Hi, we need a seven-axis collaborative robot arm with a camera at the tool end, for picking and small assembly next to people. The customer runs its own lines and its own fitters do the repairs. A dead joint should be swappable on site with hand tools, and they don't want a different spare for every joint. We expect about 200 arms a year. This is a premium product, so spend where it buys safety or uptime.

It carries 5 kg, gripper included, at 800 mm reach from shoulder to wrist centre. Joints run at up to 180°/s. The rolling joints turn half a turn each way and the bending joints at least 90° each way. Repeatability should be ±0.05 mm. Two people have to lift it into a cell, so aim for 24 kg. It must feel a bump anywhere along the arm, let an operator lead it by hand, and hold its pose when power is cut. Where links close on each other, leave 25 mm for a finger (ISO 13854). No cables outside the arm except one at the foot. The factories have dust and splashes, so IP54.

Fixed things: our control box stands apart and gives 48 V, 400 W. The foot goes on plates with four M8 bolts and two 6 mm dowels, all on a 180 mm circle. Grippers mount to ISO 9409-1-50-4-M6, in front of the camera unit, and need 24 V at 1 A there.

**Design reasoning**

**What the stretched arm asks of each joint**

The worst case is the arm held out level with 5 kg on it. I split the 800 mm reach into 400 mm upper arm and 400 mm forearm. From the wrist centre it is 175 mm to the tool flange, and the camera head puts the gripper's face another 52 mm out. So the load hangs 1,027 mm from the shoulder bend, J2: 5 × 9.81 × 1.027 = 50 N m. With the arm's own weight I estimate 128 N m at J2 and 59 N m at the elbow, J4. At the wrist bend, J6, the load gives 5 × 9.81 × 0.227 = 11 N m, and about 15 with hand and head.

One joint size throughout would be the simplest spare. But the large reducer, motor and brake weigh 2.71 kg against 0.74 kg for the small set. Large sets in J6 and J7 alone would add 2 × 1.97 × 9.81 × 0.8 = 31 N m at J2, which has only 2 to spare. Seven sizes would be a stores problem. I take three: large for J1 and J2 (130 N m rated, 230 peak), medium for J3 and J4 (62 and 110), small for J5 to J7 (22 and 37). J3 carries J4's load when J4 stands at a right angle, and J5 likewise carries J6's, so each shares its neighbour's size.

Each joint is a strain wave gear with its flexspline held and its circular spline as output, which makes 101:1. The large motor gives 1.7 × 101 = 172 N m before losses, so the gear must be at least 76% efficient to deliver 130, which its data sheet has yet to confirm. At 180°/s the motor turns 30 × 101 = 3,030 rpm, just over its nominal 3,000. The spring-applied brakes hold 2 × 101 = 202 N m at J2, 101 at J4 and 40 at J6, all above the static load.

**One ear, not a fork**

A bending joint can sit in a fork or hang on one side. A fork shares the load between two bearings, but its second arm would cover the side from which fitters reach the electronics. I use a single ear. The reducer's crossed roller bearing takes the whole tilting moment, and the opposite side of the barrel is a removable cover. The links alternate: an ear link carries no drive, and a barrel link holds two.

The base and six links are sand castings in A356, with 4 mm general walls and thicker machined seats. Seven die-casting tools would not pay back at 200 sets a year, and these curved hollows cannot be cut sensibly from billet. The shoulder ear's wall is 8.5 mm thick round J2's hub, with an 8 mm boss behind it to spread the load. Covers, lids, sleeves and coloured rings are PA12, printed from powder and painted, mostly 2.5 mm thick. The rims of ear covers and lids end in a 0.8 mm land, because a feather edge would not survive handling.

Inside a joint, the housing, rear plate, cable tube and encoder parts are turned from 6061-T6. The motor shaft is hardened 42CrMo4, because two lip seals run on it. Reducers, motors, brakes, bearings, encoders, camera and connectors are bought.

**Feeling a touch behind a 101:1 gear**

Motor current is the cheap way to sense a bump. At rated load, though, up to 172 − 130 = 42 N m goes missing in the gear, which is 41 N at the stretched tool. A light touch would drown in that. So every joint has a torque sensor after the gear, milled in 7075-T6: twelve thin, deep ribs resist tilting, and four thin webs carry the gauges.

A 19-bit encoder reads the output itself. One count at J2 is 2π / 524,288 × 1,027 = 0.012 mm at the tool. With J4's and J6's counts it comes to 0.023 mm, which leaves room within ±0.05 mm. A tube fixed to the output brings its angle to the back of the joint, so one board reads both motor and output.

**Wires that twist**

The same tube is the cable way: 20, 16 or 12 mm clear. A slip ring would allow endless turning, but half a turn each way does not need one. The trunk is tied on both sides of each joint, with at least 144 mm free to twist in the roll joints. A wire 4 mm off the axis then lies at a slope of π × 4 / 144 = 0.087 and lengthens by 0.4%.

Each joint has its own drive board, and supply and EtherCAT run from board to board. An aluminium bridge takes the power stage's heat to the housing. At about 3 K/W, J2's estimated 5.4 W puts the board 16 K above it.

There are three 48 V rails: motors, logic, and a safe rail for brakes and gate drivers. Cutting the safe rail removes torque and drops all seven brakes, while logic stays up to keep the turn counts. The bending joints also have padded stops 2° beyond their software limits. The roll joints have none, so a lost count could overwind the wires. Each needs a stop that still allows ±180°, which isn't in the model yet.

**Building and swapping**

A joint is built and calibrated on the bench, then lowered into its link on a pilot and dowel and held by eight screws. Eight more hold its output to the next link. The arm goes together from the base outward. Each harness goes in with the joint that it leaves and is threaded through the next, and covers close last.

To swap a joint, the fitter opens the covers, unplugs and draws out the trunk, and takes off the outer part of the arm. Dowel play of 0.03 mm at J2's 25 mm radius alone is about 1.2 mm at the tool, so a swapped joint needs its zero touched up. J1's board is reached from below, which means taking the arm off its plate.

**Against the brief**

- 5 kg payload: missed at full stretch once the load's centre lies more than 40 mm from the gripper's mounting face (2 N m in hand / 49 N), and unsure nearer in until the arm's parts are weighed and the gear's efficiency is known. A longer gripper takes J2 past its 130 N m rating, though not its 230 N m peak, so the large size needs a stronger motor and reducer. So does the medium size, in J3 and J4, beyond 60 mm (3 N m / 49 N), and the small one beyond 140 mm (7 N m / 49 N). Each has to be rated for the customer's longest gripper and for the heavier joints further out.
- 800 mm reach: met, 400 + 400.
- 180°/s: met only with the arm folded or lightly loaded. Lifting at full stretch would take 128 × 3.14 = 402 W before losses, so the controller slows it. A 2 m/s tool limit also holds the stretched arm to 112°/s.
- Travel: met. Rolls ±180°; bends ±105°, ±115° and ±110°, the last to be cut for the finger gap at the wrist, though not below 90°.
- ±0.05 mm: to be tested.
- 24 kg: missed. I estimate 27.3 kg, 14% over, with the camera head and walls that a sand foundry can fill. Thinner walls need dearer castings, so I ask the buyer: may two people lift 13.7 kg each, plus what the changes here add?
- 48 V, 400 W: met once the controller caps all that the arm draws at 400 W, peaks too; the model's supply note still counts on 20 A for a second and must be changed. Peaks of 20 A would give quicker starts, but they take 48 × 20 = 960 W and the box gives 400, so I accept the slower ones.
- Feeling a bump and leading by hand: a sensor in every joint and a guide button on the head; thresholds to be tested. "Anywhere" is missed where a push turns no joint: on the shoulder through J1's axis, on the elbow's tip straight at the shoulder, or on the head along the stretched arm. The base needs a force sensor that feels these and stops the arm, with its threshold to be tested.
- Holding without power: met by the brake ratings above.
- Finger gaps: the elbow, and the wrist over its lid, are drawn for 25 mm with nothing to spare for the castings' tolerance. The elbow's lid must sit lower by that much; the wrist's gap grows once J6 stops sooner, as it must (below). Both gaps must be measured on the first arm. Beside its ear the wrist misses: at 110° the lower edge of the hand's ring, 100 mm up and 54 mm out from J6, comes within 100 × sin 70° − 54 × cos 70° − 61 = 15 mm of the ear. J6 has to stop sooner, at an angle to be worked out for 25 mm; at 90° that edge leaves 100 − 63 = 37 mm. The shoulder misses, with about 6 mm at the end of its travel. The shoulder link must carry J2 at least 25 − 6 = 19 mm higher; the exact height has to be worked out over the whole travel. Height does nothing for the gap between the ear's edge and the upper arm, since the ear rises with J2, so the upper arm's hollow beside the ear has to be drawn for 25 mm as well. If the stronger joints are wider, they eat into the gaps at shoulder and elbow, and both must be drawn for 25 mm with them in place.
- No outside cables: met for the arm, with one lead at the foot. The gripper's own short lead plugs into the side of the head.
- IP54: to be tested. Felt closes the turning seams and foam the covers.
- Foot and tool patterns: met for the tool, whose ISO face is repeated in front of the camera. The foot's holes are drawn as asked, on 180 mm, but its two dowel holes have only the general tolerance and need a fit and a position.
- 24 V, 1 A: met; with the camera's 3 / 24 = 0.13 A that makes 1.13 A, and the head's supply gives 1.2 A.
- On-site repair with few spares: met with three joint sizes, subject to the zeroing and J1 access above. A spare for a bending joint takes over the old one's stop block, and one for J5 its longer cable pillar.
- Cost: not costed.

I claim no safety level yet for the stop circuit or for the bump sensing that triggers it. Both have to meet ISO 10218-1 before anyone works beside the arm. The gate driver's pin order must be checked against its data sheet before boards are ordered.

**A shoulder and a wrist that still pinch**

The model that follows still has the low shoulder, the upper arm's hollow as it was, J6's full 110°, the elbow's lid at its old height, no force sensor in its base, no stops in its roll joints, foot dowel holes without a fit, a supply note that counts on 20 A, and the joints as rated above. All of these hold up release, and so do the stop circuit and the bump sensing; the weight waits for the buyer's answer.

design.py (build123d, millimetres) builds the pieces and their assembly, and ends with product, the parts list, where each made piece names the folder of its shop programs. Its other words: bodies: what moves as one, the first standing still; joins: how the copies of a body hold; joints: a tree, each at 0 in the pose drawn; couples: gears, screws, belts and cables; order: each copy with the way it comes from, and how far; show: about six seconds of the product at work; stands: false if it is held, hung or bolted down; mounted: what a wall, door or bench holds; yearly: how many are made in a year; spec: the ratings, loads, sizes and flows of such a product; drives: what moves each axis; tools: tool points with their payload; unit: two parts of one bought reducer or screw; harnesses: wires and cables with their ends, holds and runs, cut to length; tolerances: datums, sizes and fits that matter, by piece. Part 1 of 4:

FILE: design.py
"""Seven-axis collaborative arm: 5 kg payload, 800 mm reach, with a camera head on its flange."""

import functools
import math
from dataclasses import dataclass

from build123d import *


# ---------------------------------------------------------------- axes
SHOULDER_HEIGHT, UPPER_ARM, FOREARM, WRIST_TO_FLANGE = 310, 400, 400, 175
BASE_SEAM, UPPER_SEAM, FORE_SEAM, WRIST_SEAM = 165, 215, 235, 165  # where the roll joints part
RANGES = (180, 105, 180, 115, 180, 110, 180)  # each way from the straight arm
POSE = (-2, 42, -23, -83, -21, -69, -20)
BASE_TURN = 29  # the way the base socket points
SPEED, PAYLOAD = 180, 5
RATIO = 101  # a 100:1 gear set with its flexspline held and its circular spline as the output

# ---------------------------------------------------------------- walls, gaps and fits
CAST_WALL, CAST_FILLET, COVER_WALL, SEAT_RING = 4, 2, 2.5, 15
SEAM_GAP, COVER_GAP, LEAD_IN, EDGE_BREAK = 1, 0.3, 0.5, 0.3
RIM_LAND = 0.8  # the rims of covers and lids, and the horns beside their screws, end blunt
FELT_L, FELT_W, FELT_REBATE, PITCH_FELT_W = 3, 2.5, 1.4, 2  # squeezed by 20% on the roll seams and 25% on the pitch joints
PILOT_PLAY, HUB_PLAY, SPIGOT_PLAY, BOND_PLAY, DOWEL_PLAY = 0.02, 0.04, 0.05, 0.06, 0.03  # on the diameter
BEARING_PLAY, SEAT_PLAY, FLAT_PLAY = 0.02, 0.03, 0.1  # outer rings, and bonded hubs on the motor shaft and across its flats
POSITION, LINK_POSITION = 0.03, 0.05  # the zone in which a pilot, seat or dowel hole lies, on turned pieces and on links
CLEARANCE = {2: 2.4, 3: 3.4, 4: 4.5, 5: 5.5, 6: 6.6, 8: 9}
WIDE_CLEARANCE = {4: 4.8, 5: 6}  # round a spigot, which does the centring
HEAD = {2: 3.8, 3: 5.5, 4: 7, 5: 8.5, 6: 10}  # ISO 4762: a head is as high as its thread is wide
COUNTERBORE = {3: 6.5, 4: 8, 5: 9.5, 6: 11}
KEY = {2: 1.5, 3: 2.5, 4: 3, 5: 4, 6: 5}
PITCH = {2: 0.4, 3: 0.5, 4: 0.7, 5: 0.8, 6: 1}
HUB_SCREW_LENGTHS = {3: (10, 16), 5: (16, 25), 6: (20, 25)}
SET_SCREW_L, SET_THREAD_L = 4, 6
RECESS_D, BOSS_D, LAND_D, COVER_TAP, LINK_TAP = 6.5, 10, 7, 8, 12  # the covers are held by M3 screws
GASKET_T, GASKET_GAP, GASKET_W, GASKET_EYE, EAR_GASKET_W = 2, 1.4, 8, 12, 3  # foam, squeezed by 30%
TIE_MOUNT, TIE_MOUNT_H, FORE_MOUNT_X, PLATE_GROMMET_L, GROMMET_WALL = 13, 4, 40.5, 5, 0.5
PAD_T, LUG_T, LUG_REACH, OVERTRAVEL = 3, 8, 34, 2  # end stops of the pitch joints
STOP_ANGLE, STOP_HALF_ANGLE, STOP_DOWEL_ANGLE, STOP_SEAT, STOP_TOE, STOP_GAP = 270, 20, 13, 10, 5, 2  # the block that meets them
WALL_BOSS, BOSS_STEP, CORNER_PAD, CORNER_PAD_R, ARCH = 8, 2, 10, 45, 0.55  # where the ear links are thickened
WALL_CUT, WALL_CUT_W = 0.5, 14  # the cast hub wall is milled back over the sensor and along the stop block's path
LID_CORNER = 10  # where a lid's seam turns from the collar up the ear
LID_ANGLES, LID_BOSS_W, LID_BOSS_L = (55, 125), 8, 11  # where the lid is screwed to the collar
SPOT_FACE, SPOT_FACER = 2, 25  # depth and diameter of the seats of the roll hubs' screws

# ---------------------------------------------------------------- joint modules
# A module's z points to its output, and z = 0 is the face on which its flange sits in the link.
FLANGE_T, SPIGOT_L, GEAR_SPIGOT_L, GREASE_ROOM = 8, 4, 1.5, 9
HOUSING_WALL, HOUSING_LAND = 3, 10  # round the stator, and the length of the thick end that takes the rear plate's screws
BEARING_W, THIN_BEARING_W, SEAL_W, SPRING_W = 7, 4, 4, 0.8
O_RING, O_GROOVE_W, O_GROOVE_DEPTH = 1.5, 2.2, 1.15
HAT_T, HAT_WALL = 3, 0.8  # the flexspline's flange and cup
END_TURNS, AIR_GAP, IRON_Z, LEAD_HOLE = 5, 0.5, -10, 6
PLATE_RIM, PLATE_HUB, PLATE_SPIGOT = 5, 6.5, 3
CAM_W, CAM_HUB_L, CAM_FLAT, CLIP_SINK, CLIP_PLAY, CLIP_COLLAR = 8, 4.5, 0.4, 0.3, 0.1, 1.5
GEAR_COVER_SEAT, GEAR_COVER_T, TEETH_GAP, SEAL_SHOULDER, NOSE_GAP = 2.7, 1.2, 0.8, 0.8, 0.8
BRAKE_L, BRAKE_HUB_L, SPLINE_TEETH, SPLINE_PLAY, TAIL_FLAT, SHAFT_TAIL, HUB_SETTING = 12, 6, 12, 0.04, 0.8, 3.5, 1
TOOTH_PLAY, BRAKE_GRIP = 0.4, 10  # across the teeth of the brake's spline, and the brake's length under its screws
MAGNET_RING_W, RING_BOSS, READ_GAP, READER_D, READER_CIRCLE = 1.2, 0.5, 0.5, 55, 50
CARRIER_BORE, CARRIER_T, CARRIER_LIP, CARRIER_CIRCLE, LEG_W, LEG_GRIP = 65, 2.6, 0.8, 73.5, 16, 20.5
SHIM_T, HUB_SHIM_T, SENSOR_SPIGOT, HUB_PILOT, TUBE_COLLAR, TUBE_FLAT, TUBE_FLAT_L = 0.3, 0.15, 1.3, 4, 1.5, 0.3, 6
GAUGE_T, FOIL_T, GAUGE_SLOT = 1, 0.3, 3
DOWEL_L, DOWEL_DEPTH, DOWEL_HOLE = 8, 5.5, 3.3  # a hub or housing is in its pilot before its dowel meets the link
PILLAR_CIRCLE, BOARD_PILLAR, ANCHOR_PILLAR, PILLAR_STUD = 72, 7, 8, 6
REAR_PILLARS, HEAD_PILLAR = (8, 8, 8, 8, 25, 8, 8), 14  # under the cable anchors: every roll joint twists its wires over 144 mm or more
LONG_PILLAR_ANGLE = 330  # on the drive board; there the long pillar leaves the plugs free
BRIDGE_X, BRIDGE_W, BRIDGE_STEPS = (12, 31.5), 28, ((18.5, 4.7), (23.5, 2.5))  # under the power stage; its steps clear the carrier's boss and a screw of the read head
BRIDGE_SCREWS, GAP_PAD_T, GAP_PAD_FITTED = [(-29, 7), (-29, -7)], 1.5, 1.2
BOARD_D, BOARD_HOLE, BOARD_T, BOARD_FLAT, NOTCH_D = 82, 18, 1.6, 28, 12
ANCHOR_W, ANCHOR_T, ANCHOR_GAP, ANCHOR_TAB, ANCHOR_SHORT = 7, 1.5, 3.5, 7, 24
PILLAR_ANGLES, BRAKE_ANGLES, PLATE_ANGLES = (90, 210, 330), (60, 120, 270), (45, 135, 240, 300)
CARRIER_ANGLES = (101, 199, 341)  # each of the carrier's legs has a screw beside its pillar
LEG_ANGLES = tuple((screw + pillar) / 2 for screw, pillar in zip(CARRIER_ANGLES, PILLAR_ANGLES))
GEAR_ANGLES = (0, 90, 180, 270)  # hold the reducer on the housing
LINK_ANGLES = (30, 60, 120, 150, 210, 240, 300, 330)  # hold the module in its link
HUB_ANGLES = tuple(22.5 + 45 * k for k in range(8))
MOTOR_LEAD, HALL_LEAD = 180, 0  # where the leads pass the rear plate and the boards
DOWEL_ANGLE, ANCHOR_ANGLE, WEB_ANGLES = 0, 90, (0, 90, 180, 270)  # round a hub
CASE_DOWEL_ANGLE, FLAT_ANGLES, TUBE_SET_ANGLES = 15, (0, 180), (45, 315)


@dataclass(frozen=True)
class Module:
    """One size of joint drive; sizes are diameters unless they end in _l, _t, _w, _r or _z."""

    size: int  # of the strain wave gear
    gear: float
    gear_l: float
    ring_l: float  # flexspline flange and outer bearing ring together
    gear_circle: float
    gear_pilot: float
    output: float
    output_circle: float
    flexspline: float
    screw: int
    flange: float
    flange_t: float  # under the screws that hold it in its link
    link_circle: float
    link_screw: int
    spigot: float
    stator: float
    stator_l: float
    rotor: float
    shaft: float
    shaft_bore: float
    circlip: tuple  # DIN 471: its groove's diameter, its thickness, and its width at the back and at the lugs
    nose_seal: tuple  # outside and width
    bearing: float
    bearing_grip: float  # of the inner rings on the hollow shaft; the front one holds the wave generator's rearward thrust
    seal: float
    tube: float
    bore: float
    tube_bearing: float
    brake: float
    rim_t: float
    windows: tuple  # the ring in which the sensor's ribs and webs lie
    rib_w: float
    web_t: float
    hub: float
    hub_circle: float
    hub_screw: int
    dowel: int
    cable_way: float  # through the link that the hub carries
    pad_w: float
    foot_t: float  # of the stop block
    stop_step: float  # the block's top stands back so far from the ear's cast flank
    screw_lengths: tuple  # reducer to housing, module to link, sensor to reducer, stop block's feet
    rated: float  # N m at the joint
    peak: float

    body = property(lambda m: m.stator + 13)
    plate = property(lambda m: max(m.body, BOARD_D))
    plate_circle = property(lambda m: m.stator + 6.5)
    brake_circle = property(lambda m: m.brake - 7)
    gear_angles = property(lambda m: GEAR_ANGLES if m.gear_circle == m.link_circle else (*ISO_ANGLES, *GEAR_ANGLES))
    gear_tap = property(lambda m: FLANGE_T if m.gear_circle > m.spigot else FLANGE_T + SPIGOT_L / 2)
    o_ring = property(lambda m: m.gear_pilot + 2)
    grease_room = property(lambda m: (m.bearing + 8, m.gear_pilot - 8))
    shaft_bearing = property(lambda m: (m.shaft, m.bearing, BEARING_W))
    thin_bearing = property(lambda m: (m.tube, m.tube_bearing, THIN_BEARING_W))
    tube_body = property(lambda m: m.bore + 3)
    nose = property(lambda m: m.shaft_bore + 2)
    cam_seat = property(lambda m: m.shaft - 1)
    rotor_seat = property(lambda m: m.shaft + 3)
    iron_l = property(lambda m: m.stator_l - 2 * END_TURNS)
    winding_room = property(lambda m: (m.bearing + 4, m.stator - 3))
    encoder_hub = property(lambda m: m.shaft + 2 * SET_SCREW_L)
    motor_ring = property(lambda m: (m.shaft + 2, m.shaft + 12))
    output_ring = property(lambda m: m.tube + 13)
    lead_r = property(lambda m: m.stator / 2 - 5.5)
    sensor_pilot = property(lambda m: m.output_circle - m.screw - 4)
    stop_r = property(lambda m: (m.output + m.pad_w) / 2 + 2.5)
    clear_d = property(lambda m: m.output + 4)
    path_r = property(lambda m: m.stop_r + (m.pad_w - WALL_CUT_W) / 2 - m.stop_step + 1)
    case_dowel = property(lambda m: polar(m.link_circle / 2, CASE_DOWEL_ANGLE))
    foot_angles = property(lambda m: tuple(STOP_ANGLE + side * (30 if m.gear_circle == m.link_circle else 45) for side in (-1, 1)))
    gear_z = property(lambda m: FLANGE_T + m.gear_l)
    ring_z = property(lambda m: FLANGE_T + m.ring_l)
    cover_z = property(lambda m: m.gear_z - GEAR_COVER_SEAT)
    nose_z = property(lambda m: m.cover_z + SEAL_SHOULDER + m.nose_seal[1])
    teeth_z = property(lambda m: m.cover_z - TEETH_GAP)
    groove_z = property(lambda m: m.teeth_z - CLIP_SINK)
    clip_z = property(lambda m: m.groove_z - m.circlip[1] - CLIP_PLAY)
    cam_z = property(lambda m: m.teeth_z - CAM_W)
    cam_hub_z = property(lambda m: m.cam_z - CAM_HUB_L)
    sensor_z = property(lambda m: m.gear_z + SHIM_T)
    rim_z = property(lambda m: m.sensor_z + m.rim_t)
    rib_z = property(lambda m: m.rim_z + m.screw - 1.5)
    web_z = property(lambda m: (m.rib_z + m.sensor_z - SENSOR_SPIGOT + m.web_t) / 2)
    wall_z = property(lambda m: m.rim_z + m.screw + 1)
    hub_z = property(lambda m: m.wall_z + HUB_PILOT)
    face_z = property(lambda m: m.hub_z - HUB_SHIM_T)
    pad_l = property(lambda m: m.wall_z - m.ring_z - m.foot_t - m.screw - 2.5)
    pad_z = property(lambda m: m.wall_z - SEAM_GAP - m.pad_l / 2)
    rear_z = property(lambda m: -SPIGOT_L - 2 - m.stator_l)
    rear_bearing_z = property(lambda m: m.rear_z + PLATE_SPIGOT - BEARING_W)
    brake_z = property(lambda m: m.rear_z - PLATE_HUB)
    brake_end_z = property(lambda m: m.brake_z - BRAKE_L)
    tail_z = property(lambda m: m.brake_end_z - SHAFT_TAIL)
    motor_ring_z = property(lambda m: m.tail_z - 0.7 - MAGNET_RING_W)
    reader_z = property(lambda m: m.motor_ring_z - READ_GAP - BOARD_T)
    output_ring_z = property(lambda m: m.reader_z - READ_GAP)
    tube_bearing_z = property(lambda m: m.output_ring_z - MAGNET_RING_W - RING_BOSS - THIN_BEARING_W)
    end_z = property(lambda m: m.tube_bearing_z - CARRIER_LIP)
    board_z = property(lambda m: m.reader_z - CARRIER_T - BOARD_PILLAR)


# Flat hollow-shaft gear units and frameless 48 V motors in catalogue sizes
LARGE = Module(size=32, gear=142, gear_l=27.7, ring_l=18, gear_circle=132, gear_pilot=112, output=109, output_circle=99, flexspline=82, screw=5,
               flange=142, flange_t=8, link_circle=132, link_screw=5, spigot=120, stator=94, stator_l=26, rotor=60,
               shaft=30, shaft_bore=26, circlip=(27.6, 1.5, 3.4, 4.8), nose_seal=(35, 4), bearing=42, bearing_grip=0.015, seal=37,
               tube=25, bore=20, tube_bearing=32, brake=64, rim_t=7, windows=(63, 85), rib_w=1.5, web_t=1, hub=62, hub_circle=50, hub_screw=6,
               dowel=4, cable_way=25, pad_w=14, foot_t=5, stop_step=2, screw_lengths=(25, 35, 16, 40), rated=130, peak=230)
MEDIUM = Module(size=25, gear=110, gear_l=21.7, ring_l=14, gear_circle=102, gear_pilot=86, output=85, output_circle=76, flexspline=63, screw=4,
                flange=110, flange_t=8, link_circle=102, link_screw=4, spigot=92, stator=76, stator_l=20, rotor=48,
                shaft=25, shaft_bore=20, circlip=(22.9, 1.2, 3, 4.4), nose_seal=(28, 4), bearing=37, bearing_grip=0.01, seal=32,
                tube=20, bore=16, tube_bearing=27, brake=56, rim_t=6, windows=(49, 64), rib_w=1.2, web_t=0.8, hub=48, hub_circle=38, hub_screw=5,
                dowel=3, cable_way=20, pad_w=10, foot_t=4, stop_step=0, screw_lengths=(20, 30, 12, 35), rated=62, peak=110)
SMALL = Module(size=17, gear=80, gear_l=18.7, ring_l=14, gear_circle=74, gear_pilot=60, output=59, output_circle=52, flexspline=42, screw=3,
               flange=101, flange_t=4, link_circle=93, link_screw=4, spigot=84, stator=60, stator_l=18, rotor=36,
               shaft=20, shaft_bore=16, circlip=(18, 1.2, 2.5, 3.9), nose_seal=(24, 3), bearing=32, bearing_grip=0.01, seal=26,
               tube=15, bore=12, tube_bearing=21, brake=47, rim_t=5, windows=(33, 43), rib_w=0.8, web_t=0.6, hub=32, hub_circle=25, hub_screw=3,
               dowel=2, cable_way=16, pad_w=10, foot_t=3, stop_step=0, screw_lengths=(20, 12, 10, 25), rated=22, peak=37)
MODULES = (LARGE, LARGE, MEDIUM, MEDIUM, SMALL, SMALL, SMALL)

# Sockets of the drive board: kind, pins, x and y of the row's middle, and its turn
DRIVE_SOCKETS = {"J1": ("XT30 male", 2, -7.5, 26, 270), "J2": ("XT30 female", 2, 7.5, 26, 270),  # motor supply in and out
                 "J10": ("Micro-Fit", 4, -16.4, 28.3, 0), "J11": ("Micro-Fit", 4, 16.4, 28.3, 0),  # logic rail, safe rail and earth, in and out
                 "J3": ("MR30", 3, 20.3, 17.5, 180),  # motor
                 "J4": ("JST GH", 4, -18.6, 17.6, 90), "J5": ("JST GH", 5, -26.5, 18.2, 270),  # EtherCAT in and out
                 "J6": ("JST GH", 6, -20, -13, 0), "J7": ("JST GH", 7, -19, -22, 0),  # Hall sensors with the thermistor, encoders
                 "J8": ("JST GH", 2, 30.6, 17.2, 0), "J9": ("JST GH", 3, -31.5, -10.5, 0)}  # brake, torque sensor


# ---------------------------------------------------------------- links
# Skins are lofted through rows (z, half width, y of the ear side, y of the widest line, y of the cover side,
# fullness on the ear side, fullness on the cover side); a fullness of 2 is an ellipse.
@dataclass(frozen=True)
class Ear:
    """A link from a roll seam (z = 0) to the next pitch axis (z = height), which it carries on its -y side."""

    name: str
    roll: Module
    pitch: Module
    height: float
    travel: float
    face_y: float  # the ear's flat inner face
    seat_y: float  # the pitch module's flange
    wall_t: float  # the wall that the pitch hub is screwed to
    wall_boss: float  # the foot of the boss round that hub
    floor_t: float  # the floor, at its rim
    hub_t: float  # and where the roll hub is screwed to it
    crown: float  # the cover is so much flatter than the ear's flank, which gives the crease
    screw: tuple  # x, and z above the axis, of the cover's two screws
    window: tuple  # width, lowest and highest z of the cable window under the cover
    tie_z: float  # the harness is tied to the inner wall here
    rows: tuple
    lid_rows: tuple

    radius = property(lambda e: e.rows[-1][1])
    collar_r = property(lambda e: e.rows[0][1])
    lid_z = property(lambda e: e.lid_rows[0][0])
    wall_y = property(lambda e: e.seat_y - e.pitch.wall_z)
    cover_y = property(lambda e: e.wall_y - e.wall_t)
    mouth = property(lambda e: e.pitch.flange + (3 if e.seat_y == e.face_y + SEAM_GAP else 7))
    cover_screws = property(lambda e: [(side * e.screw[0], e.screw[1]) for side in (1, -1)])
    lid_screws = property(lambda e: circle_of(2 * e.lid_rows[0][4] - 16, LID_ANGLES))


SHOULDER = Ear("Shoulder", LARGE, LARGE, SHOULDER_HEIGHT - BASE_SEAM, RANGES[1], face_y=-32, seat_y=-31, wall_t=9, wall_boss=104, floor_t=7, hub_t=16,
               crown=0.62, screw=(57, 22), window=(56, 50, 90), tie_z=45,
               rows=((0, 77, -77, 0, 77, 2, 2), (16, 77, -77, 0, 77, 2, 2), (28, 79, -81, 0, 80, 2, 2), (42, 81, -92, -1, 83, 2.1, 2),
                     (75, 81, -120, -18, 70, 2.3, 2), (105, 80, -129, -33, 50, 2.5, 2), (130, 80, -130, -38, 40, 2.5, 2), (145, 80, -130, -38, 40, 2.5, 2)),
               lid_rows=((42, 81, -92, -1, 83, 2.1, 2), (49, 70, -88, -3, 80, 2.1, 2), (57, 56, -80, -7, 68, 2.1, 2), (63, 36, -68, -12, 44, 2.1, 2)))
ELBOW = Ear("Elbow", MEDIUM, MEDIUM, UPPER_ARM - UPPER_SEAM, RANGES[3], face_y=-28, seat_y=-22, wall_t=8, wall_boss=90, floor_t=7, hub_t=15.5,
            crown=0.81, screw=(52, -4), window=(44, 62, 120), tie_z=70,
            rows=((0, 59, -59, 0, 59, 2, 2), (16, 59, -59, 0, 59, 2, 2), (30, 61, -64, 0, 62, 2, 2), (45, 63, -73, -2, 64, 2.1, 2),
                  (80, 63, -91, -18, 52, 2.3, 2), (120, 66, -99, -31, 36, 2.4, 2), (165, 68, -100, -37, 24, 2.4, 2), (185, 68, -100, -37, 24, 2.4, 2)),
            lid_rows=((45, 63, -73, -2, 64, 2.1, 2), (56, 59, -75, -7, 55, 2.1, 2), (70, 51, -76, -16, 28, 2.1, 2), (82, 42, -74, -24, 4, 2.1, 2),
                      (90, 30, -68, -32, -18, 2.1, 2)))
WRIST = Ear("Wrist", SMALL, SMALL, FOREARM - FORE_SEAM, RANGES[5], face_y=-36, seat_y=-26, wall_t=6, wall_boss=84, floor_t=5, hub_t=11,
            crown=0.85, screw=(53, -8), window=(40, 54, 108), tie_z=62,
            rows=((0, 57, -57, 0, 57, 2, 2), (14, 57, -61, -1, 57, 2, 2), (32, 58, -72, -6, 54, 2.1, 2), (70, 60, -89, -25, 36, 2.3, 2),
                  (110, 63, -95, -40, 8, 2.4, 2), (148, 66, -96, -48, -14, 2.4, 2), (165, 66, -96, -48, -14, 2.4, 2)),
            lid_rows=((32, 58, -72, -6, 54, 2.1, 2), (44, 55, -76, -12, 43, 2.1, 2), (55, 46, -78, -20, 23, 2.1, 2), (64, 34, -74, -30, 0, 2.1, 2),
                      (70, 22, -66, -38, -24, 2.1, 2)))
EARS = (SHOULDER, ELBOW, WRIST)  # the lids of elbow and wrist leave a finger 25 mm (ISO 13854) at the ends of the travel
SCOOP_BLEND = 8  # rounds the edge of the hollow in which the ear swings
RING_TILT, RING_TAPER = 15, 2  # the blue rings dip toward the side covers, and narrow toward the sleeves
COVER_ENTRY = 50  # a side cover comes in from below at this angle, so that its seat passes under the ring
SLEEVE_LIP, SLEEVE_SCREW_DROP, SLEEVE_PLAY = 8, 8, 0.25
RING_LIP, LIP_GAP_ANGLE = 2.5, 50  # the ring's lip stops so far to each side of the place where the neck comes closest
RING_GAP, RING_LEDGE, RING_FOAM_W, RING_FOAM_L, RING_FOAM_FITTED = 1.2, 6.1, 4, 6, 4.2  # foam under each ring takes up the casting's tolerance
PORT_SCREW, PORT_TAP = (-36, 106), 7  # y and z of the upper arm's recessed screw


@dataclass(frozen=True)
class Barrel:
    """A link from a pitch axis (z = 0) to the next roll seam; it holds the drives of both."""

    name: str
    ear: Ear
    roll: Module
    seam: float
    seam_r: float
    ring_w: float
    cover_y: float
    screw_angle: int  # of the first of the sleeve's four screws
    window: tuple  # under the side cover: its radius round the axis, its upper radius, and that one's z
    rows: tuple  # the last is the blue ring's lower edge

    pitch = property(lambda b: b.ear.pitch)
    radius = property(lambda b: b.rows[0][1])
    ring_r = property(lambda b: b.rows[-1][1])
    mouth_y = property(lambda b: b.ear.face_y + SEAM_GAP)
    mouth_d = property(lambda b: min(b.pitch.flange + 7, 2 * b.radius - 2))
    felt_d = property(lambda b: 2 * b.seam_r - 10)
    neck_r = property(lambda b: b.roll.link_circle / 2 + 4.5)
    ring_plane = property(lambda b: Plane(Pos(0, 0, b.rows[-1][0]) * Rot(-RING_TILT, 0, 0) * Pos(0, b.rows[-1][3], 0)))

    @property
    def seat_z(self):
        face = WRIST_TO_FLANGE - TOOL_FLANGE_T if self.ear is WRIST else self.seam
        return face - self.roll.wall_z

    @property
    def cover_screws(self):
        lower, upper, z = self.window
        return circle_of(2 * lower + GASKET_W, (220, 320)) + [(x, y + z) for x, y in circle_of(2 * upper + GASKET_W, (35, 145))]


UPPER = Barrel("Upper arm", SHOULDER, MEDIUM, UPPER_SEAM, seam_r=59, ring_w=23, cover_y=58, screw_angle=0, window=(59, 34, 50),
               rows=((0, 72.5, -72, -10, 84, 3.5, 8), (14, 72.5, -72, -10, 84, 3.5, 8), (44, 66, -58, 10, 83, 2.8, 6), (72, 62, -50, 20, 82, 2.1, 3.4),
                     (100, 70, -68, 6, 79, 2, 2.2), (116, 74, -71, 3, 77, 2, 2)))
FORE = Barrel("Forearm", ELBOW, SMALL, FORE_SEAM, seam_r=57, ring_w=28, cover_y=60, screw_angle=0, window=(48, 32, 72),
              rows=((0, 61, -62, -6, 88, 3.5, 8), (14, 61, -62, -6, 88, 3.5, 8), (44, 58, -46, 14, 87, 2.7, 6), (80, 57, -36, 28, 85, 2, 3.6),
                    (118, 67, -62, 7, 78, 2, 2.3), (138, 70, -67, 3, 73, 2, 2)))
HAND = Barrel("Hand", WRIST, SMALL, WRIST_SEAM, seam_r=52, ring_w=26, cover_y=53, screw_angle=45, window=(44, 30, 32),
              rows=((0, 57, -68, -10, 74, 3.5, 8), (14, 57, -68, -10, 74, 3.5, 8), (48, 57, -62, -3, 72, 2.7, 4.5), (76, 62, -64, -2, 66, 2.1, 2.3),
                    (91, 64, -66, -2, 62, 2, 2)))
BARRELS = (UPPER, FORE, HAND)

# ---------------------------------------------------------------- base
COLUMN_D, COLUMN_DRAFT, FOOT_D, FOOT_H, FLARE_H = 154, 1.1, 205, 22, 50
FOOT_CIRCLE, FOOT_BOLT, FOOT_POCKET_D, FOOT_POCKET_Z = 180, 8, 18, 16
FOOT_DOWEL, FOOT_FLOOR = 6, 7
FOOT_ANGLES, FOOT_DOWEL_ANGLES, BOTTOM_ANGLES = (45, 135, 225, 315), (90, 270), (20, 110, 200, 290)
BOTTOM_D, BOTTOM_T, BOTTOM_RECESS, BOTTOM_CIRCLE, BOTTOM_OPENING = 164, 1.5, 5, 154, 144
SOCKET_Z, SOCKET_X, SOCKET_THREAD, SOCKET_FACE, SOCKET_WALL = 22, 90, 20, 28, 9  # M20 x 1.5
SOCKET_NOSE, PLUG_L, LEAD_D = 14, 30, 9
EARTH_STUD = (-64, 14)  # x and z
BASE_FELT_D = COLUMN_D - 3
BASE_SEAT = BASE_SEAM - LARGE.wall_z

# ---------------------------------------------------------------- tool flange and camera head
ISO_CIRCLE, ISO_SCREW, ISO_PIN, ISO_BORE, ISO_PILOT, ISO_PILOT_L = 50, 6, 6, 31.5, 63, 6  # ISO 9409-1-50-4-M6
ISO_ANGLES, ISO_PIN_ANGLE, ISO_PIN_DEPTH = (45, 135, 225, 315), 90, 7
TOOL_FLANGE_T, TOOL_FLANGE_FLOOR, SKIRT_T, HEAD_SPIGOT = 15, 8, 3, 3
# The head's z counts from the tool flange, and its camera lies toward +x.
HEAD_R, BULGE_R, BULGE_X, BULGE_BACK, BULGE_ROUND, BULGE_TAPER = 51.5, 39, 99, -32, 19, 6
DISH_D, DISH_DEPTH = 26, 1.5  # the guide button lies in a dish
BUTTON_Z = BULGE_BACK + DISH_DEPTH
HEAD_PLATE_Z, HEAD_RING_Z, HEAD_CAP_Z, HEAD_FRONT, CAP_ROUND = 12, 14, 32, 46, 10
CUP_D, CUP_BORE, CUP_H, CUP_FLOOR, CUP_FLANGE, CUP_FLANGE_T = 80, 66, 41, 7, 95, 6  # the anchor pillar's stud ends inside the floor
CUP_CIRCLE, CUP_ANGLES, CUP_WINDOW, CUP_WINDOW_Z = 73, (30, 90, 150, 210, 270, 330), 16, 29
SKIRT_D = 2 * (HEAD_R - COVER_GAP - COVER_WALL - GASKET_GAP)
END_FLANGE_T, END_SPIGOT, END_TAP = 5, 4, 11.5
END_DOWEL, END_DOWEL_L, END_DOWEL_DEPTH, END_DOWEL_ANGLE, HEAD_ANCHOR_ANGLE = 3, 10, 7, 180, 180  # the dowel clocks the end flange
HEAD_PLATE_T, HEAD_PLATE_CIRCLE, HEAD_PLATE_SLOT = 4, 87.5, (91, 24, 10)
TOOL_SOCKET_ANGLE, TOOL_SOCKET_Z, TOOL_SOCKET_D, TOOL_SOCKET_THREAD = 262, 23, 11, 8
CAMERA, CAMERA_L, CAMERA_SCREW, LENS_D, LENS_L, PANE_D, PANE_T, BUTTON_D = 29, 26, 11.5, 20, 28, 28, 1.5, 12
SHELL_CIRCLE, SHELL_ANGLES, SHELL_SCREW_L = 63, (0, 75, 285), 13  # round the camera
STANDOFF_D, BOARD_STANDOFF, CAP_STANDOFF, BUTTON_L, TOOL_SOCKET_L = 4.2, 8, 20, 11, 15
CAP_POSTS = [(62, 34), (62, -34)]
TOOL_BOARD_X, TOOL_BOARD_SIZE = 64, (44, 54)
TOOL_BOARD_HOLES = [(-18, 23), (-18, -23), (18, -23)]
TOOL_SOCKETS = {"J1": ("JST XH", 3, -2, 10.5, 90), "J2": ("JST GH", 4, 7.5, 7.5, 0),  # supply, EtherCAT
                "J3": ("JST PH", 6, -2, -22, 0), "J4": ("JST GH", 6, 18, 6, 270), "J5": ("JST GH", 2, 16.5, 22, 0)}  # tool, camera, button


# ================================================================ helpers
CENTRE = [(0, 0)]


def polar(radius, angle):
    return radius * math.cos(math.radians(angle)), radius * math.sin(math.radians(angle))


def circle_of(diameter, angles):
    return [polar(diameter / 2, angle) for angle in angles]


def across(y, z=0):
    """The plane square to a pitch axis at y; its normal points to -y, its own y up the link."""
    return Plane((0, y, z), x_dir=(1, 0, 0), z_dir=(0, -1, 0))


def pitch_seat(e):
    """Where a pitch module sits in its barrel link."""
    return Plane(Location(across(e.seat_y)) * Rot(0, 0, 180))


def block(x=(-200, 200), y=(-200, 200), z=(-200, 400)):
    return Solid.make_box(x[1] - x[0], y[1] - y[0], z[1] - z[0], Plane((x[0], y[0], z[0])))


def rod(diameter, start, end, plane=Plane.XY, at=(0, 0)):
    """A cylinder from start to end along the plane's normal."""
    origin = plane.from_local_coords((*at, min(start, end)))
    return Solid.make_cylinder(diameter / 2, abs(end - start), Plane(origin, x_dir=plane.x_dir + plane.y_dir * 0.3, z_dir=plane.z_dir))


def radial(radius, angle, z):
    """The plane that touches a cylinder about z; its normal points outward."""
    return Plane((*polar(radius, angle), z), x_dir=(0, 0, 1), z_dir=(*polar(1, angle), 0))


def level(z):
    return Plane.XY.offset(z)


def holes(plane, points, diameter, depth):
    """Drills the piece in hand from the plane, against its normal; a negative depth drills along it."""
    with Locations(plane.offset(-depth / 2)), Locations(*points):
        Cylinder(diameter / 2, abs(depth), rotation=(0, 0, 17), mode=Mode.SUBTRACT)


def bore(plane, diameter, depth):
    """A centre bore with a lead-in."""
    holes(plane, CENTRE, diameter, depth)
    with Locations(plane.offset(-LEAD_IN / 2)):
        Cone(diameter / 2, diameter / 2 + LEAD_IN, LEAD_IN, rotation=(0, 0, 17), mode=Mode.SUBTRACT)


def corners(profile):
    """Radius and z of a turned outline that is given as (diameter, z) or (diameter, z, chamfer)."""
    points, out = [Vector(p[0] / 2, p[1]) for p in profile], []
    for k, p in enumerate(points):
        near = (points[k - 1], points[(k + 1) % len(points)])
        out += [p + (q - p).normalized() * profile[k][2] for q in near] if len(profile[k]) > 2 else [p]
    return [(p.X, p.Y) for p in out]


def section(profile):
    with BuildSketch(Plane.XZ, mode=Mode.PRIVATE) as half:
        Polygon(*corners(profile), align=None)
    return half.sketch


def blend(rows, count):
    """Rows at even steps, on curves that pass through the given rows and never overshoot them."""
    steps = [math.hypot(b[0] - a[0], b[1] - a[1], (b[4] - a[4]) / 2) for a, b in zip(rows, rows[1:])]
    rates = [[(v - u) / h for u, v in zip(a, b)] for a, b, h in zip(rows, rows[1:], steps)]
    slopes = [rates[0], *([2 * p * q / (p + q) if p * q > 0 else 0 for p, q in zip(a, b)] for a, b in zip(rates, rates[1:])), rates[-1]]
    out = []
    for i in range(count):
        s, k = i * sum(steps) / (count - 1), 0
        while k < len(steps) - 1 and s > steps[k]:
            s, k = s - steps[k], k + 1
        t, h = s / steps[k], steps[k]
        out.append([(1 + 2 * t) * (1 - t) ** 2 * a + t * (1 - t) ** 2 * h * p + t * t * (3 - 2 * t) * b + t * t * (t - 1) * h * q
                    for a, b, p, q in zip(rows[k], rows[k + 1], slopes[k], slopes[k + 1])])
    return out


def inset(rows, wall):
    """The rows of the room that lies a wall's thickness inside."""
    out = []
    for k, (z, half, y0, mid, y1, *full) in enumerate(rows):
        a, b = rows[max(k - 1, 0)], rows[min(k + 1, len(rows) - 1)]
        side, near, far = (wall * min(math.hypot(1, (b[i] - a[i]) / (b[0] - a[0])), 4) for i in (1, 2, 4))
        out.append((z, half - side, y0 + near, mid, y1 - far, *full))
    return out


def flank(row, side, tilt=0):
    """Half of a row's outline, from the ear side round to the cover side."""
    z, half, y0, mid, y1, full0, full1 = row
    plane, points = Plane(Pos(0, 0, z) * Rot(-tilt, 0, 0)), []
    for k in range(17):
        x, y = polar(1, 180 * k / 16 - 90)
        depth, full = (mid - y0, full0) if y < 0 else (y1 - mid, full1)
        reach = (abs(x) ** full + abs(y) ** full) ** (-1 / full)
        points.append(plane.from_local_coords((side * half * x * reach, mid + depth * y * reach)))
    way = Vector(side * half * math.pi / 16, 0, 0)
    return Edge.make_spline(points, [way, -way], parameters=list(range(17)), scale=False)


@functools.cache
def skin(rows, wall=0, round_end=None, tilt=0):
    """The solid through the rows, or the room inside it. round_end (0 or -1) names the row that is swung round the pitch axis."""
    rows = inset(blend(rows, 2 * len(rows) + 1), wall)
    tilts = [tilt * (row[0] / rows[-1][0]) ** 2 for row in rows]
    body = Solid.make_loft([Wire([flank(row, 1, t), flank(row, -1, t)]) for row, t in zip(rows, tilts)])
    if round_end is None:
        return body
    edge = flank(rows[round_end], 1)
    half = Face(Wire([edge, Edge.make_line(edge @ 1, edge @ 0)]))
    return body.fuse(Solid.revolve(half, 180, Axis((0, 0, rows[round_end][0]), (0, -1 if round_end else 1, 0)))).solid()


def ear_skin(e, wall=0):
    return skin(e.rows, wall, -1)


def crown_skin(e, wall=0):
    """The ear's skin, pressed flatter about the plane on which the cover sits."""
    return skin(tuple((z, half, *(e.cover_y - RIM_LAND + (y - e.cover_y) * e.crown for y in ys), a, b) for z, half, *ys, a, b in e.rows), wall, -1)


def barrel_skin(b, wall=0):
    return skin(b.rows, wall, 0, RING_TILT)


@functools.cache
def scoop(b, wall=0):
    """What a barrel link gives up to the ear that swings beside it: more toward both flanks, and with draft from the middle outward."""
    y, start = b.mouth_y + 1.5 + wall, b.ear.radius - 5
    lip = b.ring_plane.from_local_coords((0, -b.ring_r, -14 + 1.4 * wall))

    def outline(x, rise):
        lean = abs(x) * math.tan(math.radians(1.2))
        foot, knee, top = Vector(x, y + lean, -100), Vector(x, y + lean, start + rise), Vector(x, lip.Y - 8, lip.Z + 3 + lean)
        height = top.Z - knee.Z
        bend = knee + Vector(0, 0, min((top - knee).length ** 2 / 2 / height, 0.94 * height))
        rim = [top, Vector(x, -120, top.Z), Vector(x, -120, -100), foot, knee]
        return Wire([Edge.make_bezier(knee, bend, top), *(Edge.make_line(p, q) for p, q in zip(rim, rim[1:]))])

    left, right = (Solid.make_loft([outline(side * share * (b.ring_r + 4), rise) for share, rise in ((0, 0), (0.5, 10), (1, 34))]) for side in (1, -1))
    return left.fuse(right).solid()


@functools.cache
def scooped_skin(b, wall=0):
    """The barrel's skin, blended into its scoop."""
    body, shells = (barrel_skin(b, wall) - scoop(b, wall)).solid(), (barrel_skin(b, wall).shell(), scoop(b, wall).shell())
    return body.fillet(SCOOP_BLEND - wall, body.edges().filter_by(lambda edge: all(shell.distance_to(edge @ 0.5) < 0.001 for shell in shells)))


@functools.cache
def sleeve_skin(b, wall=0):
    """From the slanted blue ring, over a shoulder, to the square roll seam."""
    foot, top = b.ring_plane.offset(b.ring_w).origin, b.seam - SEAM_GAP
    circles = []
    for rise, fat in ((0, 1), (0.25, 0.82), (0.5, 0.45), (0.75, 0.12), (1, 0)):
        plane = Plane(Pos(0, foot.Y * fat, foot.Z + (top - foot.Z) * rise) * Rot(-RING_TILT * (1 - rise), 0, 0) * Rot(0, 0, 90))
        circles.append(Wire.make_circle(b.seam_r + (b.ring_r - 2 - b.seam_r) * fat - wall, plane))
    return Solid.make_loft(circles)


def pear(big, small, apart):
    """Two circles of these radii along x, joined by their tangents."""
    lean = math.degrees(math.acos((big - small) / apart))
    a, c = Vector(polar(big, lean)), Vector(polar(small, lean)) + Vector(apart, 0)
    with BuildSketch(mode=Mode.PRIVATE) as outline:
        with BuildLine():
            ThreePointArc(a, (-big, 0), (a.X, -a.Y))
            Line((a.X, -a.Y), (c.X, -c.Y))
            ThreePointArc((c.X, -c.Y), (apart + small, 0), c)
            Line(c, a)
        make_face()
    return outline.face()


def head_outline(z, inward=0):
    return Pos(0, 0, z) * pear(HEAD_R - inward, BULGE_R - inward, BULGE_X)


def side_window(b, outward=0):
    lower, upper, apart = b.window
    return Rot(0, 0, 90) * pear(lower + outward, upper + outward, apart)


def link_frames():
    """Where the base and each of the seven links stand."""
    steps = (BASE_SEAM, SHOULDER.height, UPPER_SEAM, ELBOW.height, FORE_SEAM, WRIST.height, WRIST_TO_FLANGE)
    frames = [Rot(0, 0, BASE_TURN)]
    for k, (step, angle) in enumerate(zip(steps, POSE)):
        frames.append(frames[-1] * Pos(0, 0, step) * (Rot(0, angle, 0) if k % 2 else Rot(0, 0, angle)))
    return frames


FRAMES = link_frames()


# ================================================================ cast links
def hub_seat(m, plane, wall):
    """Pilot, screw holes, dowel hole and cable way for a sensor hub; the plane's normal points into the wall."""
    bore(Plane(plane.origin, x_dir=plane.x_dir, z_dir=-plane.z_dir), m.hub, HUB_PILOT)
    holes(plane, CENTRE, m.cable_way, -wall)
    holes(plane, circle_of(m.hub_circle, HUB_ANGLES), CLEARANCE[m.hub_screw], -wall)
    holes(plane, [polar(m.hub_circle / 2, DOWEL_ANGLE)], m.dowel + DOWEL_PLAY, -HUB_PILOT - DOWEL_HOLE)


def module_seat(m, plane):
    bore(plane, m.spigot, SEAT_RING + 1)
    holes(plane, circle_of(m.link_circle, LINK_ANGLES), m.link_screw, LINK_TAP)
    holes(plane, [m.case_dowel], m.dowel + DOWEL_PLAY, DOWEL_HOLE)


def round_corners(room, *planes):
    """Rounds the curved edges of a hollow that lie in these planes."""
    for plane in planes:
        lies_in = lambda edge: edge.geom_type != GeomType.LINE and all(abs(plane.to_local_coords(edge @ t).Z) < 0.001 for t in (0, 0.3, 0.6, 1))
        fillet(room.edges().filter_by(lies_in), CAST_FILLET)


def bolt_slots(z, wall=0):
    """The slots round the foot's bolts, open to its rim."""
    with BuildSketch(level(z), mode=Mode.PRIVATE) as slots, PolarLocations(FOOT_D / 2, len(FOOT_ANGLES), FOOT_ANGLES[0]):
        SlotCenterToCenter(FOOT_D - FOOT_CIRCLE, FOOT_POCKET_D + 1 + 2 * wall)
    return slots.sketch


def base_skin(wall=0):
    lean, top = math.tan(math.radians(COLUMN_DRAFT)), BASE_SEAM - SEAM_GAP
    column, foot = COLUMN_D / 2 - wall, FOOT_D / 2 - wall
    with BuildPart() as body:
        with BuildSketch(Plane.YZ) as half:
            Polygon((0, 0), (foot, 0), (foot - FOOT_H * lean, FOOT_H - wall * 0.4), (column + (top - FLARE_H) * lean, FLARE_H - wall * 0.4), (column, top), (0, top), align=None)
            shoulder, hollow = half.vertices().sort_by(Axis.Y)[2:4]
            fillet(shoulder, 10 - wall)
            fillet(half.vertices().sort_by_distance(hollow)[0], 25 + wall)
        revolve(axis=Axis.Z)
        if not wall:
            extrude(bolt_slots(FOOT_POCKET_Z + SPOT_FACE), FLARE_H, taper=-COLUMN_DRAFT, mode=Mode.SUBTRACT)
    return body.part


def base_room():
    with BuildPart() as room:
        add(base_skin(CAST_WALL))
        holes(level(0), CENTRE, FOOT_D, -FOOT_FLOOR)
        holes(level(0), CENTRE, BOTTOM_D + 2 * CAST_WALL, -BOTTOM_RECESS - 6)
        holes(level(BASE_SEAT), CENTRE, FOOT_D, SEAT_RING)
        round_corners(room, level(FOOT_FLOOR), level(BASE_SEAT - SEAT_RING))
        add(rod(BOTTOM_OPENING, 0, FOOT_H))
        extrude(bolt_slots(0, CAST_WALL), FLARE_H + 10, mode=Mode.SUBTRACT)
        holes(radial(SOCKET_X - SOCKET_WALL, 0, SOCKET_Z), CENTRE, SOCKET_FACE + 2 * CAST_WALL, -30)
        add(block((-BOTTOM_D / 2, EARTH_STUD[0] + 6), (-7, 7), (BOTTOM_RECESS + 2, EARTH_STUD[1] + 7)), mode=Mode.SUBTRACT)
    return room.part


def make_base():
    with BuildPart() as base:
        add(base_skin())
        add(base_room(), mode=Mode.SUBTRACT)
        module_seat(LARGE, level(BASE_SEAT))
        holes(level(BASE_SEAM - SEAM_GAP), CENTRE, BASE_FELT_D, FELT_REBATE)
        holes(level(FOOT_POCKET_Z), circle_of(FOOT_CIRCLE, FOOT_ANGLES), FOOT_POCKET_D, -FLARE_H)
        holes(level(0), circle_of(FOOT_CIRCLE, FOOT_ANGLES), CLEARANCE[FOOT_BOLT], -FOOT_POCKET_Z)
        holes(level(0), circle_of(FOOT_CIRCLE, FOOT_DOWEL_ANGLES), FOOT_DOWEL, -FOOT_FLOOR)
        holes(level(0), CENTRE, BOTTOM_D, -BOTTOM_RECESS)
        holes(level(0), circle_of(BOTTOM_CIRCLE, BOTTOM_ANGLES), 3, -FOOT_H)
        holes(level(0), [(EARTH_STUD[0], 0)], 18, -EARTH_STUD[1])
        holes(level(0), [(EARTH_STUD[0], 0)], 4, -FOOT_H)
        holes(radial(SOCKET_X, 0, SOCKET_Z), CENTRE, SOCKET_FACE, -20)
        holes(radial(SOCKET_X, 0, SOCKET_Z), CENTRE, SOCKET_THREAD, SOCKET_WALL)
    return base.part


def stop_face(e, side):
    """The face of a stop lug, with its origin under the pad."""
    m = e.pitch
    contact = Location(across(e.seat_y, e.height)) * Rot(0, 0, side * (e.travel + OVERTRAVEL + STOP_HALF_ANGLE)) * Pos(0, m.stop_r, m.pad_z)
    return Plane(contact * Rot(0, side * 90, 0) * Pos(0, 0, -PAD_T))


ANCHOR_POST = polar(PILLAR_CIRCLE / 2, ANCHOR_ANGLE)


def wall_boss(e, stock=0):
    """It spreads the pitch hub's load over the wall, sinks the hub's screws and carries the cable anchor."""
    top, height = e.pitch.hub + 12, WALL_BOSS + stock
    with BuildPart(mode=Mode.PRIVATE) as boss:
        revolve(section([(0, 0), (e.wall_boss, 0), (e.wall_boss, BOSS_STEP), (top, WALL_BOSS), *[(top - 1, height)] * (stock > 0), (0, height)]), Axis.Z)
        add(rod(BOSS_D, 0, height, at=ANCHOR_POST))
    return across(e.cover_y, e.height) * boss.part


def ear_room(e):
    """The hollow of an ear link: what floor, hub wall, inner wall, stop lugs and bosses leave free."""
    m, top = e.pitch, e.hub_t + SPOT_FACE
    corner = max(point.X for point, _ in ear_skin(e).find_intersection_points(Axis((0, e.face_y, e.lid_z), (1, 0, 0))))
    with BuildPart() as room:
        add(ear_skin(e, CAST_WALL) & block(y=(e.wall_y, 200), z=(e.floor_t, 400)))
        add(block(y=(e.face_y - CAST_WALL, e.face_y), z=(e.lid_z - CAST_WALL, 400)), mode=Mode.SUBTRACT)
        round_corners(room, across(e.wall_y), level(e.floor_t), across(e.face_y - CAST_WALL))
        with BuildSketch(across(e.face_y, e.floor_t)):  # the inner wall stands on the floor as an arch
            Rectangle(4 * e.collar_r, 2 * (e.lid_z - e.floor_t))
            Ellipse(ARCH * e.collar_r, e.lid_z - CAST_WALL - 1 - e.floor_t, mode=Mode.SUBTRACT)
        extrude(amount=CAST_WALL, mode=Mode.SUBTRACT)
        revolve(section([(0, e.floor_t), (2 * e.collar_r - 15, e.floor_t), (e.roll.hub + 6, top), (0, top)]), Axis.Z, mode=Mode.SUBTRACT)
        holes(level(top), [ANCHOR_POST], BOSS_D, top)
        for side in (1, -1):
            with Locations(stop_face(e, side)), Locations((-side * LUG_REACH / 2, LUG_REACH / 2, -LUG_T / 2)):
                Box(LUG_REACH + m.pad_l, LUG_REACH + m.pad_w, LUG_T, mode=Mode.SUBTRACT)
            with Locations((side * (corner + CORNER_PAD_R - CORNER_PAD), e.face_y - 12, e.lid_z)):  # backs the corner of the lid's seat
                Sphere(CORNER_PAD_R, rotation=(0, 0, 90 - 90 * side), mode=Mode.SUBTRACT)
        with BuildSketch(level(e.lid_z - LID_BOSS_L)), Locations(*(Pos(p) * Rot(0, 0, angle) for p, angle in zip(e.lid_screws, LID_ANGLES))):
            SlotCenterPoint((LID_BOSS_W, 0), (0, 0), LID_BOSS_W)  # the lid's bosses run into the wall at their full width, and are fed from it
        extrude(amount=LID_BOSS_L + 3, mode=Mode.SUBTRACT)
    return room.part


def sunk_head(m):
    return m.hub_screw + LEAD_IN


def spot_faces(m):
    return circle_of(m.hub - SPOT_FACER, HUB_ANGLES)


def stop_path(e):
    """The angles between which the cut along the stop block's path runs; it ends just short of the lugs."""
    half = e.travel + OVERTRAVEL + STOP_HALF_ANGLE - math.degrees(math.asin((WALL_CUT_W / 2 + LEAD_IN - PAD_T) / e.pitch.path_r))
    return 90 - half, 90 + half


def wall_cut(e):
    """The floor of the clearance cut, which is milled in one set-up with the hub's seat."""
    with BuildSketch(across(e.wall_y - WALL_CUT, e.height), mode=Mode.PRIVATE) as cut:
        Circle(e.pitch.clear_d / 2)
        SlotArc(Edge.make_circle(e.pitch.path_r, Plane.XY, *stop_path(e)), WALL_CUT_W)
    return cut.sketch


def lid_room(e, stock=0):
    """What an ear link gives up to its lid and to the barrel link."""
    room = block(y=(e.face_y + stock, 200), z=(e.lid_z + stock, 400))
    return room.fillet(LID_CORNER, room.edges().filter_by(Axis.X).group_by(Axis.Z)[0].sort_by(Axis.Y)[:1])

def make_ear_link(e):
    boss_top = across(e.cover_y - WALL_BOSS, e.height)
    with BuildPart() as link:
        add(ear_skin(e))
        add(ear_room(e), mode=Mode.SUBTRACT)
        add([lid_room(e), block(y=(-200, e.cover_y))], mode=Mode.SUBTRACT)
        add(wall_boss(e))
        extrude(wall_cut(e), -WALL_CUT - CAST_FILLET, mode=Mode.SUBTRACT)
        bore(Plane((0, e.face_y, e.height), z_dir=(0, 1, 0)), e.mouth, CAST_WALL)
        extrude(ear_window(e), -e.wall_t, mode=Mode.SUBTRACT)
        holes(level(e.hub_t), spot_faces(e.roll), SPOT_FACER, -SPOT_FACE)
        hub_seat(e.roll, level(0), e.hub_t + SPOT_FACE)
        hub_seat(e.pitch, across(e.wall_y, e.height), e.wall_t + WALL_BOSS)
        bore(boss_top, e.pitch.cable_way, WALL_BOSS)
        holes(boss_top, circle_of(e.pitch.hub_circle, HUB_ANGLES), COUNTERBORE[e.pitch.hub_screw], sunk_head(e.pitch))
        for plane in (boss_top, level(e.hub_t + SPOT_FACE)):
            holes(plane, [ANCHOR_POST], 3, COVER_TAP)
        holes(across(e.cover_y, e.height), e.cover_screws, 3, e.wall_t)
        holes(level(e.lid_z), e.lid_screws, 3, COVER_TAP)
    return link.part


def ear_window(e):
    width, low, high = e.window
    with BuildSketch(across(e.cover_y, (low + high) / 2), mode=Mode.PRIVATE) as window:
        RectangleRounded(width, high - low, 12)
    return window.sketch


def ring_seat(b):
    """The raised cone on which the blue ring's foam presses; it runs on over the top of the side cover."""
    outline = b.ring_plane * section([(0, 0), (2 * b.ring_r - 2, 0), (2 * b.ring_r - 6, 2), (0, 4.5)])
    return Solid.revolve(outline.face(), 360, Axis(b.ring_plane.origin, b.ring_plane.z_dir))


def barrel_blank(b):
    """A barrel link's outside as cast: skin, scoop, mouth, the conical seat of the blue ring, and the neck."""
    with BuildPart() as blank:
        add(scooped_skin(b))
        add(rod(b.mouth_d, 0, -SCOOP_BLEND - 2, across(b.mouth_y)))
        if b.ear.seat_y > b.mouth_y:
            add(rod(b.ear.mouth - 3, 0, CAST_WALL + SEAM_GAP, across(b.mouth_y)))  # a lip that runs in the ear's seal
        add(ring_seat(b))
        add(rod(2 * b.neck_r, 0, b.seat_z) - rod(300, -1, -200, b.ring_plane))
    return blank.part


def barrel_room(b):
    """The hollow of a barrel link: what the two seat rings, the cover's rim and the bosses leave free."""
    with BuildPart() as room:
        add(scooped_skin(b, CAST_WALL) - rod(300, -2.5, 50, b.ring_plane))
        add(rod(2 * (b.neck_r - CAST_WALL), 0, b.seat_z - SEAT_RING) - rod(300, -4, -200, b.ring_plane))
        add(block(y=(b.cover_y - CAST_WALL, 200)), mode=Mode.SUBTRACT)
        round_corners(room, across(b.cover_y - CAST_WALL))
        holes(across(b.ear.seat_y + SEAT_RING), CENTRE, b.mouth_d + 1, -50)
        holes(across(b.cover_y), b.cover_screws, BOSS_D + 4, -COVER_TAP - 3)
        if b is UPPER:
            holes(across(PORT_SCREW[0] + PORT_TAP, PORT_SCREW[1]), CENTRE, BOSS_D + 4, -40)
        extrude(across(b.cover_y) * side_window(b), COVER_TAP + 4)
    return room.part


def sleeve_screws(b):
    return [radial(b.neck_r, angle, b.seat_z - SLEEVE_SCREW_DROP) for angle in range(b.screw_angle, 360, 90)]


def make_barrel_link(b):
    with BuildPart() as link:
        add(barrel_blank(b))
        add(block(y=(b.cover_y, 200)), mode=Mode.SUBTRACT)
        add(barrel_room(b), mode=Mode.SUBTRACT)
        if b.ear.seat_y > b.mouth_y:
            holes(across(b.ear.seat_y), CENTRE, b.pitch.flange + 1, -20)
        module_seat(b.pitch, pitch_seat(b.ear))
        module_seat(b.roll, level(b.seat_z))
        holes(across(b.cover_y), b.cover_screws, 3, -COVER_TAP)
        for plane in sleeve_screws(b):
            holes(plane, CENTRE, 3, 11)
        if b is UPPER:
            holes(across(*PORT_SCREW), CENTRE, RECESS_D + 1.5, -30)
            holes(across(*PORT_SCREW), CENTRE, 3, PORT_TAP)
    return link.part


# ================================================================ covers
def screw_recesses(plane, points):
    """Holes and recesses for a cover's screws; the plane is the face that the cover sits on."""
    holes(plane, points, CLEARANCE[3], -COVER_WALL)
    holes(plane.offset(COVER_WALL), points, RECESS_D, -40)


def run_outs(outside, plane, points):
    """Where a recess leaves a sloping skin, a notch down the slope takes off the thin horn."""
    for p in points:
        spot, normal = max(outside.find_intersection_points(Axis(plane.from_local_coords(p), plane.z_dir)), key=lambda hit: hit[0].dot(plane.z_dir))
        downhill = normal - plane.z_dir * normal.dot(plane.z_dir)
        drop = (RECESS_D / 2 + 2 * RIM_LAND) * downhill.length / normal.dot(plane.z_dir)
        with Locations(Plane(spot, x_dir=downhill, z_dir=plane.z_dir)), Locations((0, 0, -drop)):
            Box(2 * RECESS_D, RECESS_D, 2 * drop, align=(Align.MIN, Align.CENTER, Align.MIN), mode=Mode.SUBTRACT)


def on_land(dome, down):
    """The dome, with an upright land under its rim."""
    foot = dome.faces().filter_by(GeomType.PLANE).sort_by(Axis((0, 0, 0), down))[-1]
    return dome.fuse(Solid.extrude(foot, Vector(down) * RIM_LAND)).solid()


@functools.cache
def ear_dome(e):
    return on_land(crown_skin(e) & block(y=(-200, e.cover_y - GASKET_GAP - RIM_LAND)), (0, 1, 0))


def make_ear_cover(e):
    """Two screws hold it down on their lands, and a ramped hook at its lower end reaches behind the hub wall."""
    seat, low = across(e.cover_y, e.height), e.window[1] + COVER_GAP
    stem = block((-8, 8), (-200, e.wall_y + 3), (low, low + 3))
    bosses = [rod(BOSS_D + 6, -1, 40, seat, (x + math.copysign(2, x), z)) for x, z in e.cover_screws]  # they run into the rim
    with BuildPart() as cover:
        add(ear_dome(e))
        add(crown_skin(e, COVER_WALL).cut(stem, *bosses), mode=Mode.SUBTRACT)
        add([stem & block(y=(e.cover_y - GASKET_GAP, 200)), *(rod(LAND_D, 0, GASKET_GAP, seat, p) for p in e.cover_screws)])
        with BuildSketch(Plane.YZ), Locations((e.wall_y, low)):
            Polygon((0.1, 0), (0.1, -1), (1.2, -3), (3, -3), (3, 0), align=None)
        extrude(amount=8, both=True)
        screw_recesses(seat, e.cover_screws)
    return cover.part


def make_ear_gasket(e):
    """Arcs that follow the cover's rim."""
    rim, seat, count = ear_dome(e).faces().filter_by(GeomType.PLANE).sort_by(Axis.Y)[-1].outer_wire(), across(e.cover_y - GASKET_GAP, e.height), 32
    outer = [Vector(*tuple(seat.to_local_coords(rim @ (k / count)))[:2]) for k in range(count)]
    normals = [(outer[(k + 1) % count] - outer[k - 1]).normalized().rotate(Axis.Z, 90) for k in range(count)]
    inner = [p - n * math.copysign(EAR_GASKET_W, n.dot(p)) for p, n in zip(outer, normals)]
    with BuildPart() as gasket:
        with BuildSketch():
            for points, mode in ((outer, Mode.ADD), (inner, Mode.SUBTRACT)):
                with BuildLine():
                    for k in range(0, count, 2):
                        ThreePointArc(points[k - 2], points[k - 1], points[k])
                make_face(mode=mode)
        extrude(amount=GASKET_T, dir=(0, 0, 1))
    return gasket.part


def make_collar_lid(e):
    seat, (rim, *rows) = level(e.lid_z), e.lid_rows
    dome = on_land(skin(((e.lid_z + RIM_LAND, *rim[1:]), *rows)), (0, 0, -1))
    room = skin(e.lid_rows, COVER_WALL) & block(z=(0, e.lid_rows[-1][0] - COVER_WALL))
    with BuildPart() as lid:
        add(dome & lid_room(e))
        add(room.cut(*(rod(BOSS_D + 3, -1, 40, seat, p) for p in e.lid_screws)), mode=Mode.SUBTRACT)
        screw_recesses(seat, e.lid_screws)
        run_outs(dome, seat, e.lid_screws)
    return lid.part


def side_seat(b):
    return Plane((0, b.cover_y, 0), x_dir=(-1, 0, 0), z_dir=(0, 1, 0))


def make_side_cover(b):
    seat = side_seat(b)
    bosses = [rod(BOSS_D + 4, 0, 40, seat, p) for p in b.cover_screws]
    room = (barrel_skin(b, COVER_WALL) & block(y=(b.cover_y + 3, 200))).cut(rod(300, -COVER_WALL, 50, b.ring_plane), *bosses)
    with BuildPart() as cover:
        add([shape & block(y=(b.cover_y, 200)) for shape in (barrel_skin(b), ring_seat(b))])
        add(room, mode=Mode.SUBTRACT)
        extrude(seat * side_window(b, -1), 3, mode=Mode.SUBTRACT)
        extrude(seat * side_window(b, GASKET_W + COVER_GAP), GASKET_GAP, mode=Mode.SUBTRACT)
        holes(seat, b.cover_screws, GASKET_EYE + 2 * COVER_GAP, -GASKET_GAP)
        add([rod(LAND_D, 0, GASKET_GAP, seat, p) for p in b.cover_screws])
        screw_recesses(seat, b.cover_screws)
    return cover.part


def make_gasket(b):
    with BuildPart() as gasket:
        extrude(side_window(b, GASKET_W), GASKET_T)
        extrude(side_window(b), GASKET_T, mode=Mode.SUBTRACT)
        add([rod(GASKET_EYE, 0, GASKET_T, at=p) for p in b.cover_screws])
        holes(level(GASKET_T), b.cover_screws, LAND_D + 1, GASKET_T)
    return gasket.part


def in_ring(b, plane):
    """On the short wrist two of the four radial screws pass through the blue ring."""
    return b.ring_plane.to_local_coords(plane.origin).Z < b.ring_w


def make_ring(b):
    """It is bonded to the sleeve, which its lip centres, and stands clear of the casting; its ledge carries the foam."""
    low, high, w = 2 * b.ring_r, 2 * (b.ring_r - RING_TAPER), b.ring_w
    lip, ledge = high - 2 * (COVER_WALL + 1), low - 7 - 2 * RING_FOAM_W
    profile = [(low, RING_GAP), (high + 1, w, LEAD_IN), (lip, w), (lip - 1, w + RING_LIP), (lip - 4, w + RING_LIP), (lip - 4, w - 2), (high - 4, w - 5), (low - 6, RING_LEDGE + 2),
               (ledge, RING_LEDGE + 2), (ledge, RING_LEDGE), (low - 5, RING_LEDGE), (low - 5, RING_GAP + 1.5), (low - 2, RING_GAP)]
    with BuildPart() as ring:
        revolve(b.ring_plane * section(profile), Axis(b.ring_plane.origin, b.ring_plane.z_dir))
        holes(level(b.seam), CENTRE, 2 * (b.neck_r + COVER_GAP), b.seam)
        with BuildSketch(b.ring_plane.offset(w)):
            Polygon((0, 0), *circle_of(2 * low, (270 - LIP_GAP_ANGLE, 270 + LIP_GAP_ANGLE)), align=None)
        extrude(amount=2 * RING_LIP, mode=Mode.SUBTRACT)
        for plane in (p for p in sleeve_screws(b) if in_ring(b, p)):
            with BuildSketch(plane.offset(SLEEVE_PLAY), mode=Mode.PRIVATE) as boss:  # it stands on the ledge
                SlotCenterPoint((-BOSS_D / 2, 0), (0, 0), BOSS_D)
            add(extrude(boss.sketch, 30, mode=Mode.PRIVATE) & Solid.make_cone(b.ring_r - 2, high / 2 - 1, w - RING_LEDGE - 1, b.ring_plane.offset(RING_LEDGE + 1)))
            screw_recesses(plane, CENTRE)
    return ring.part
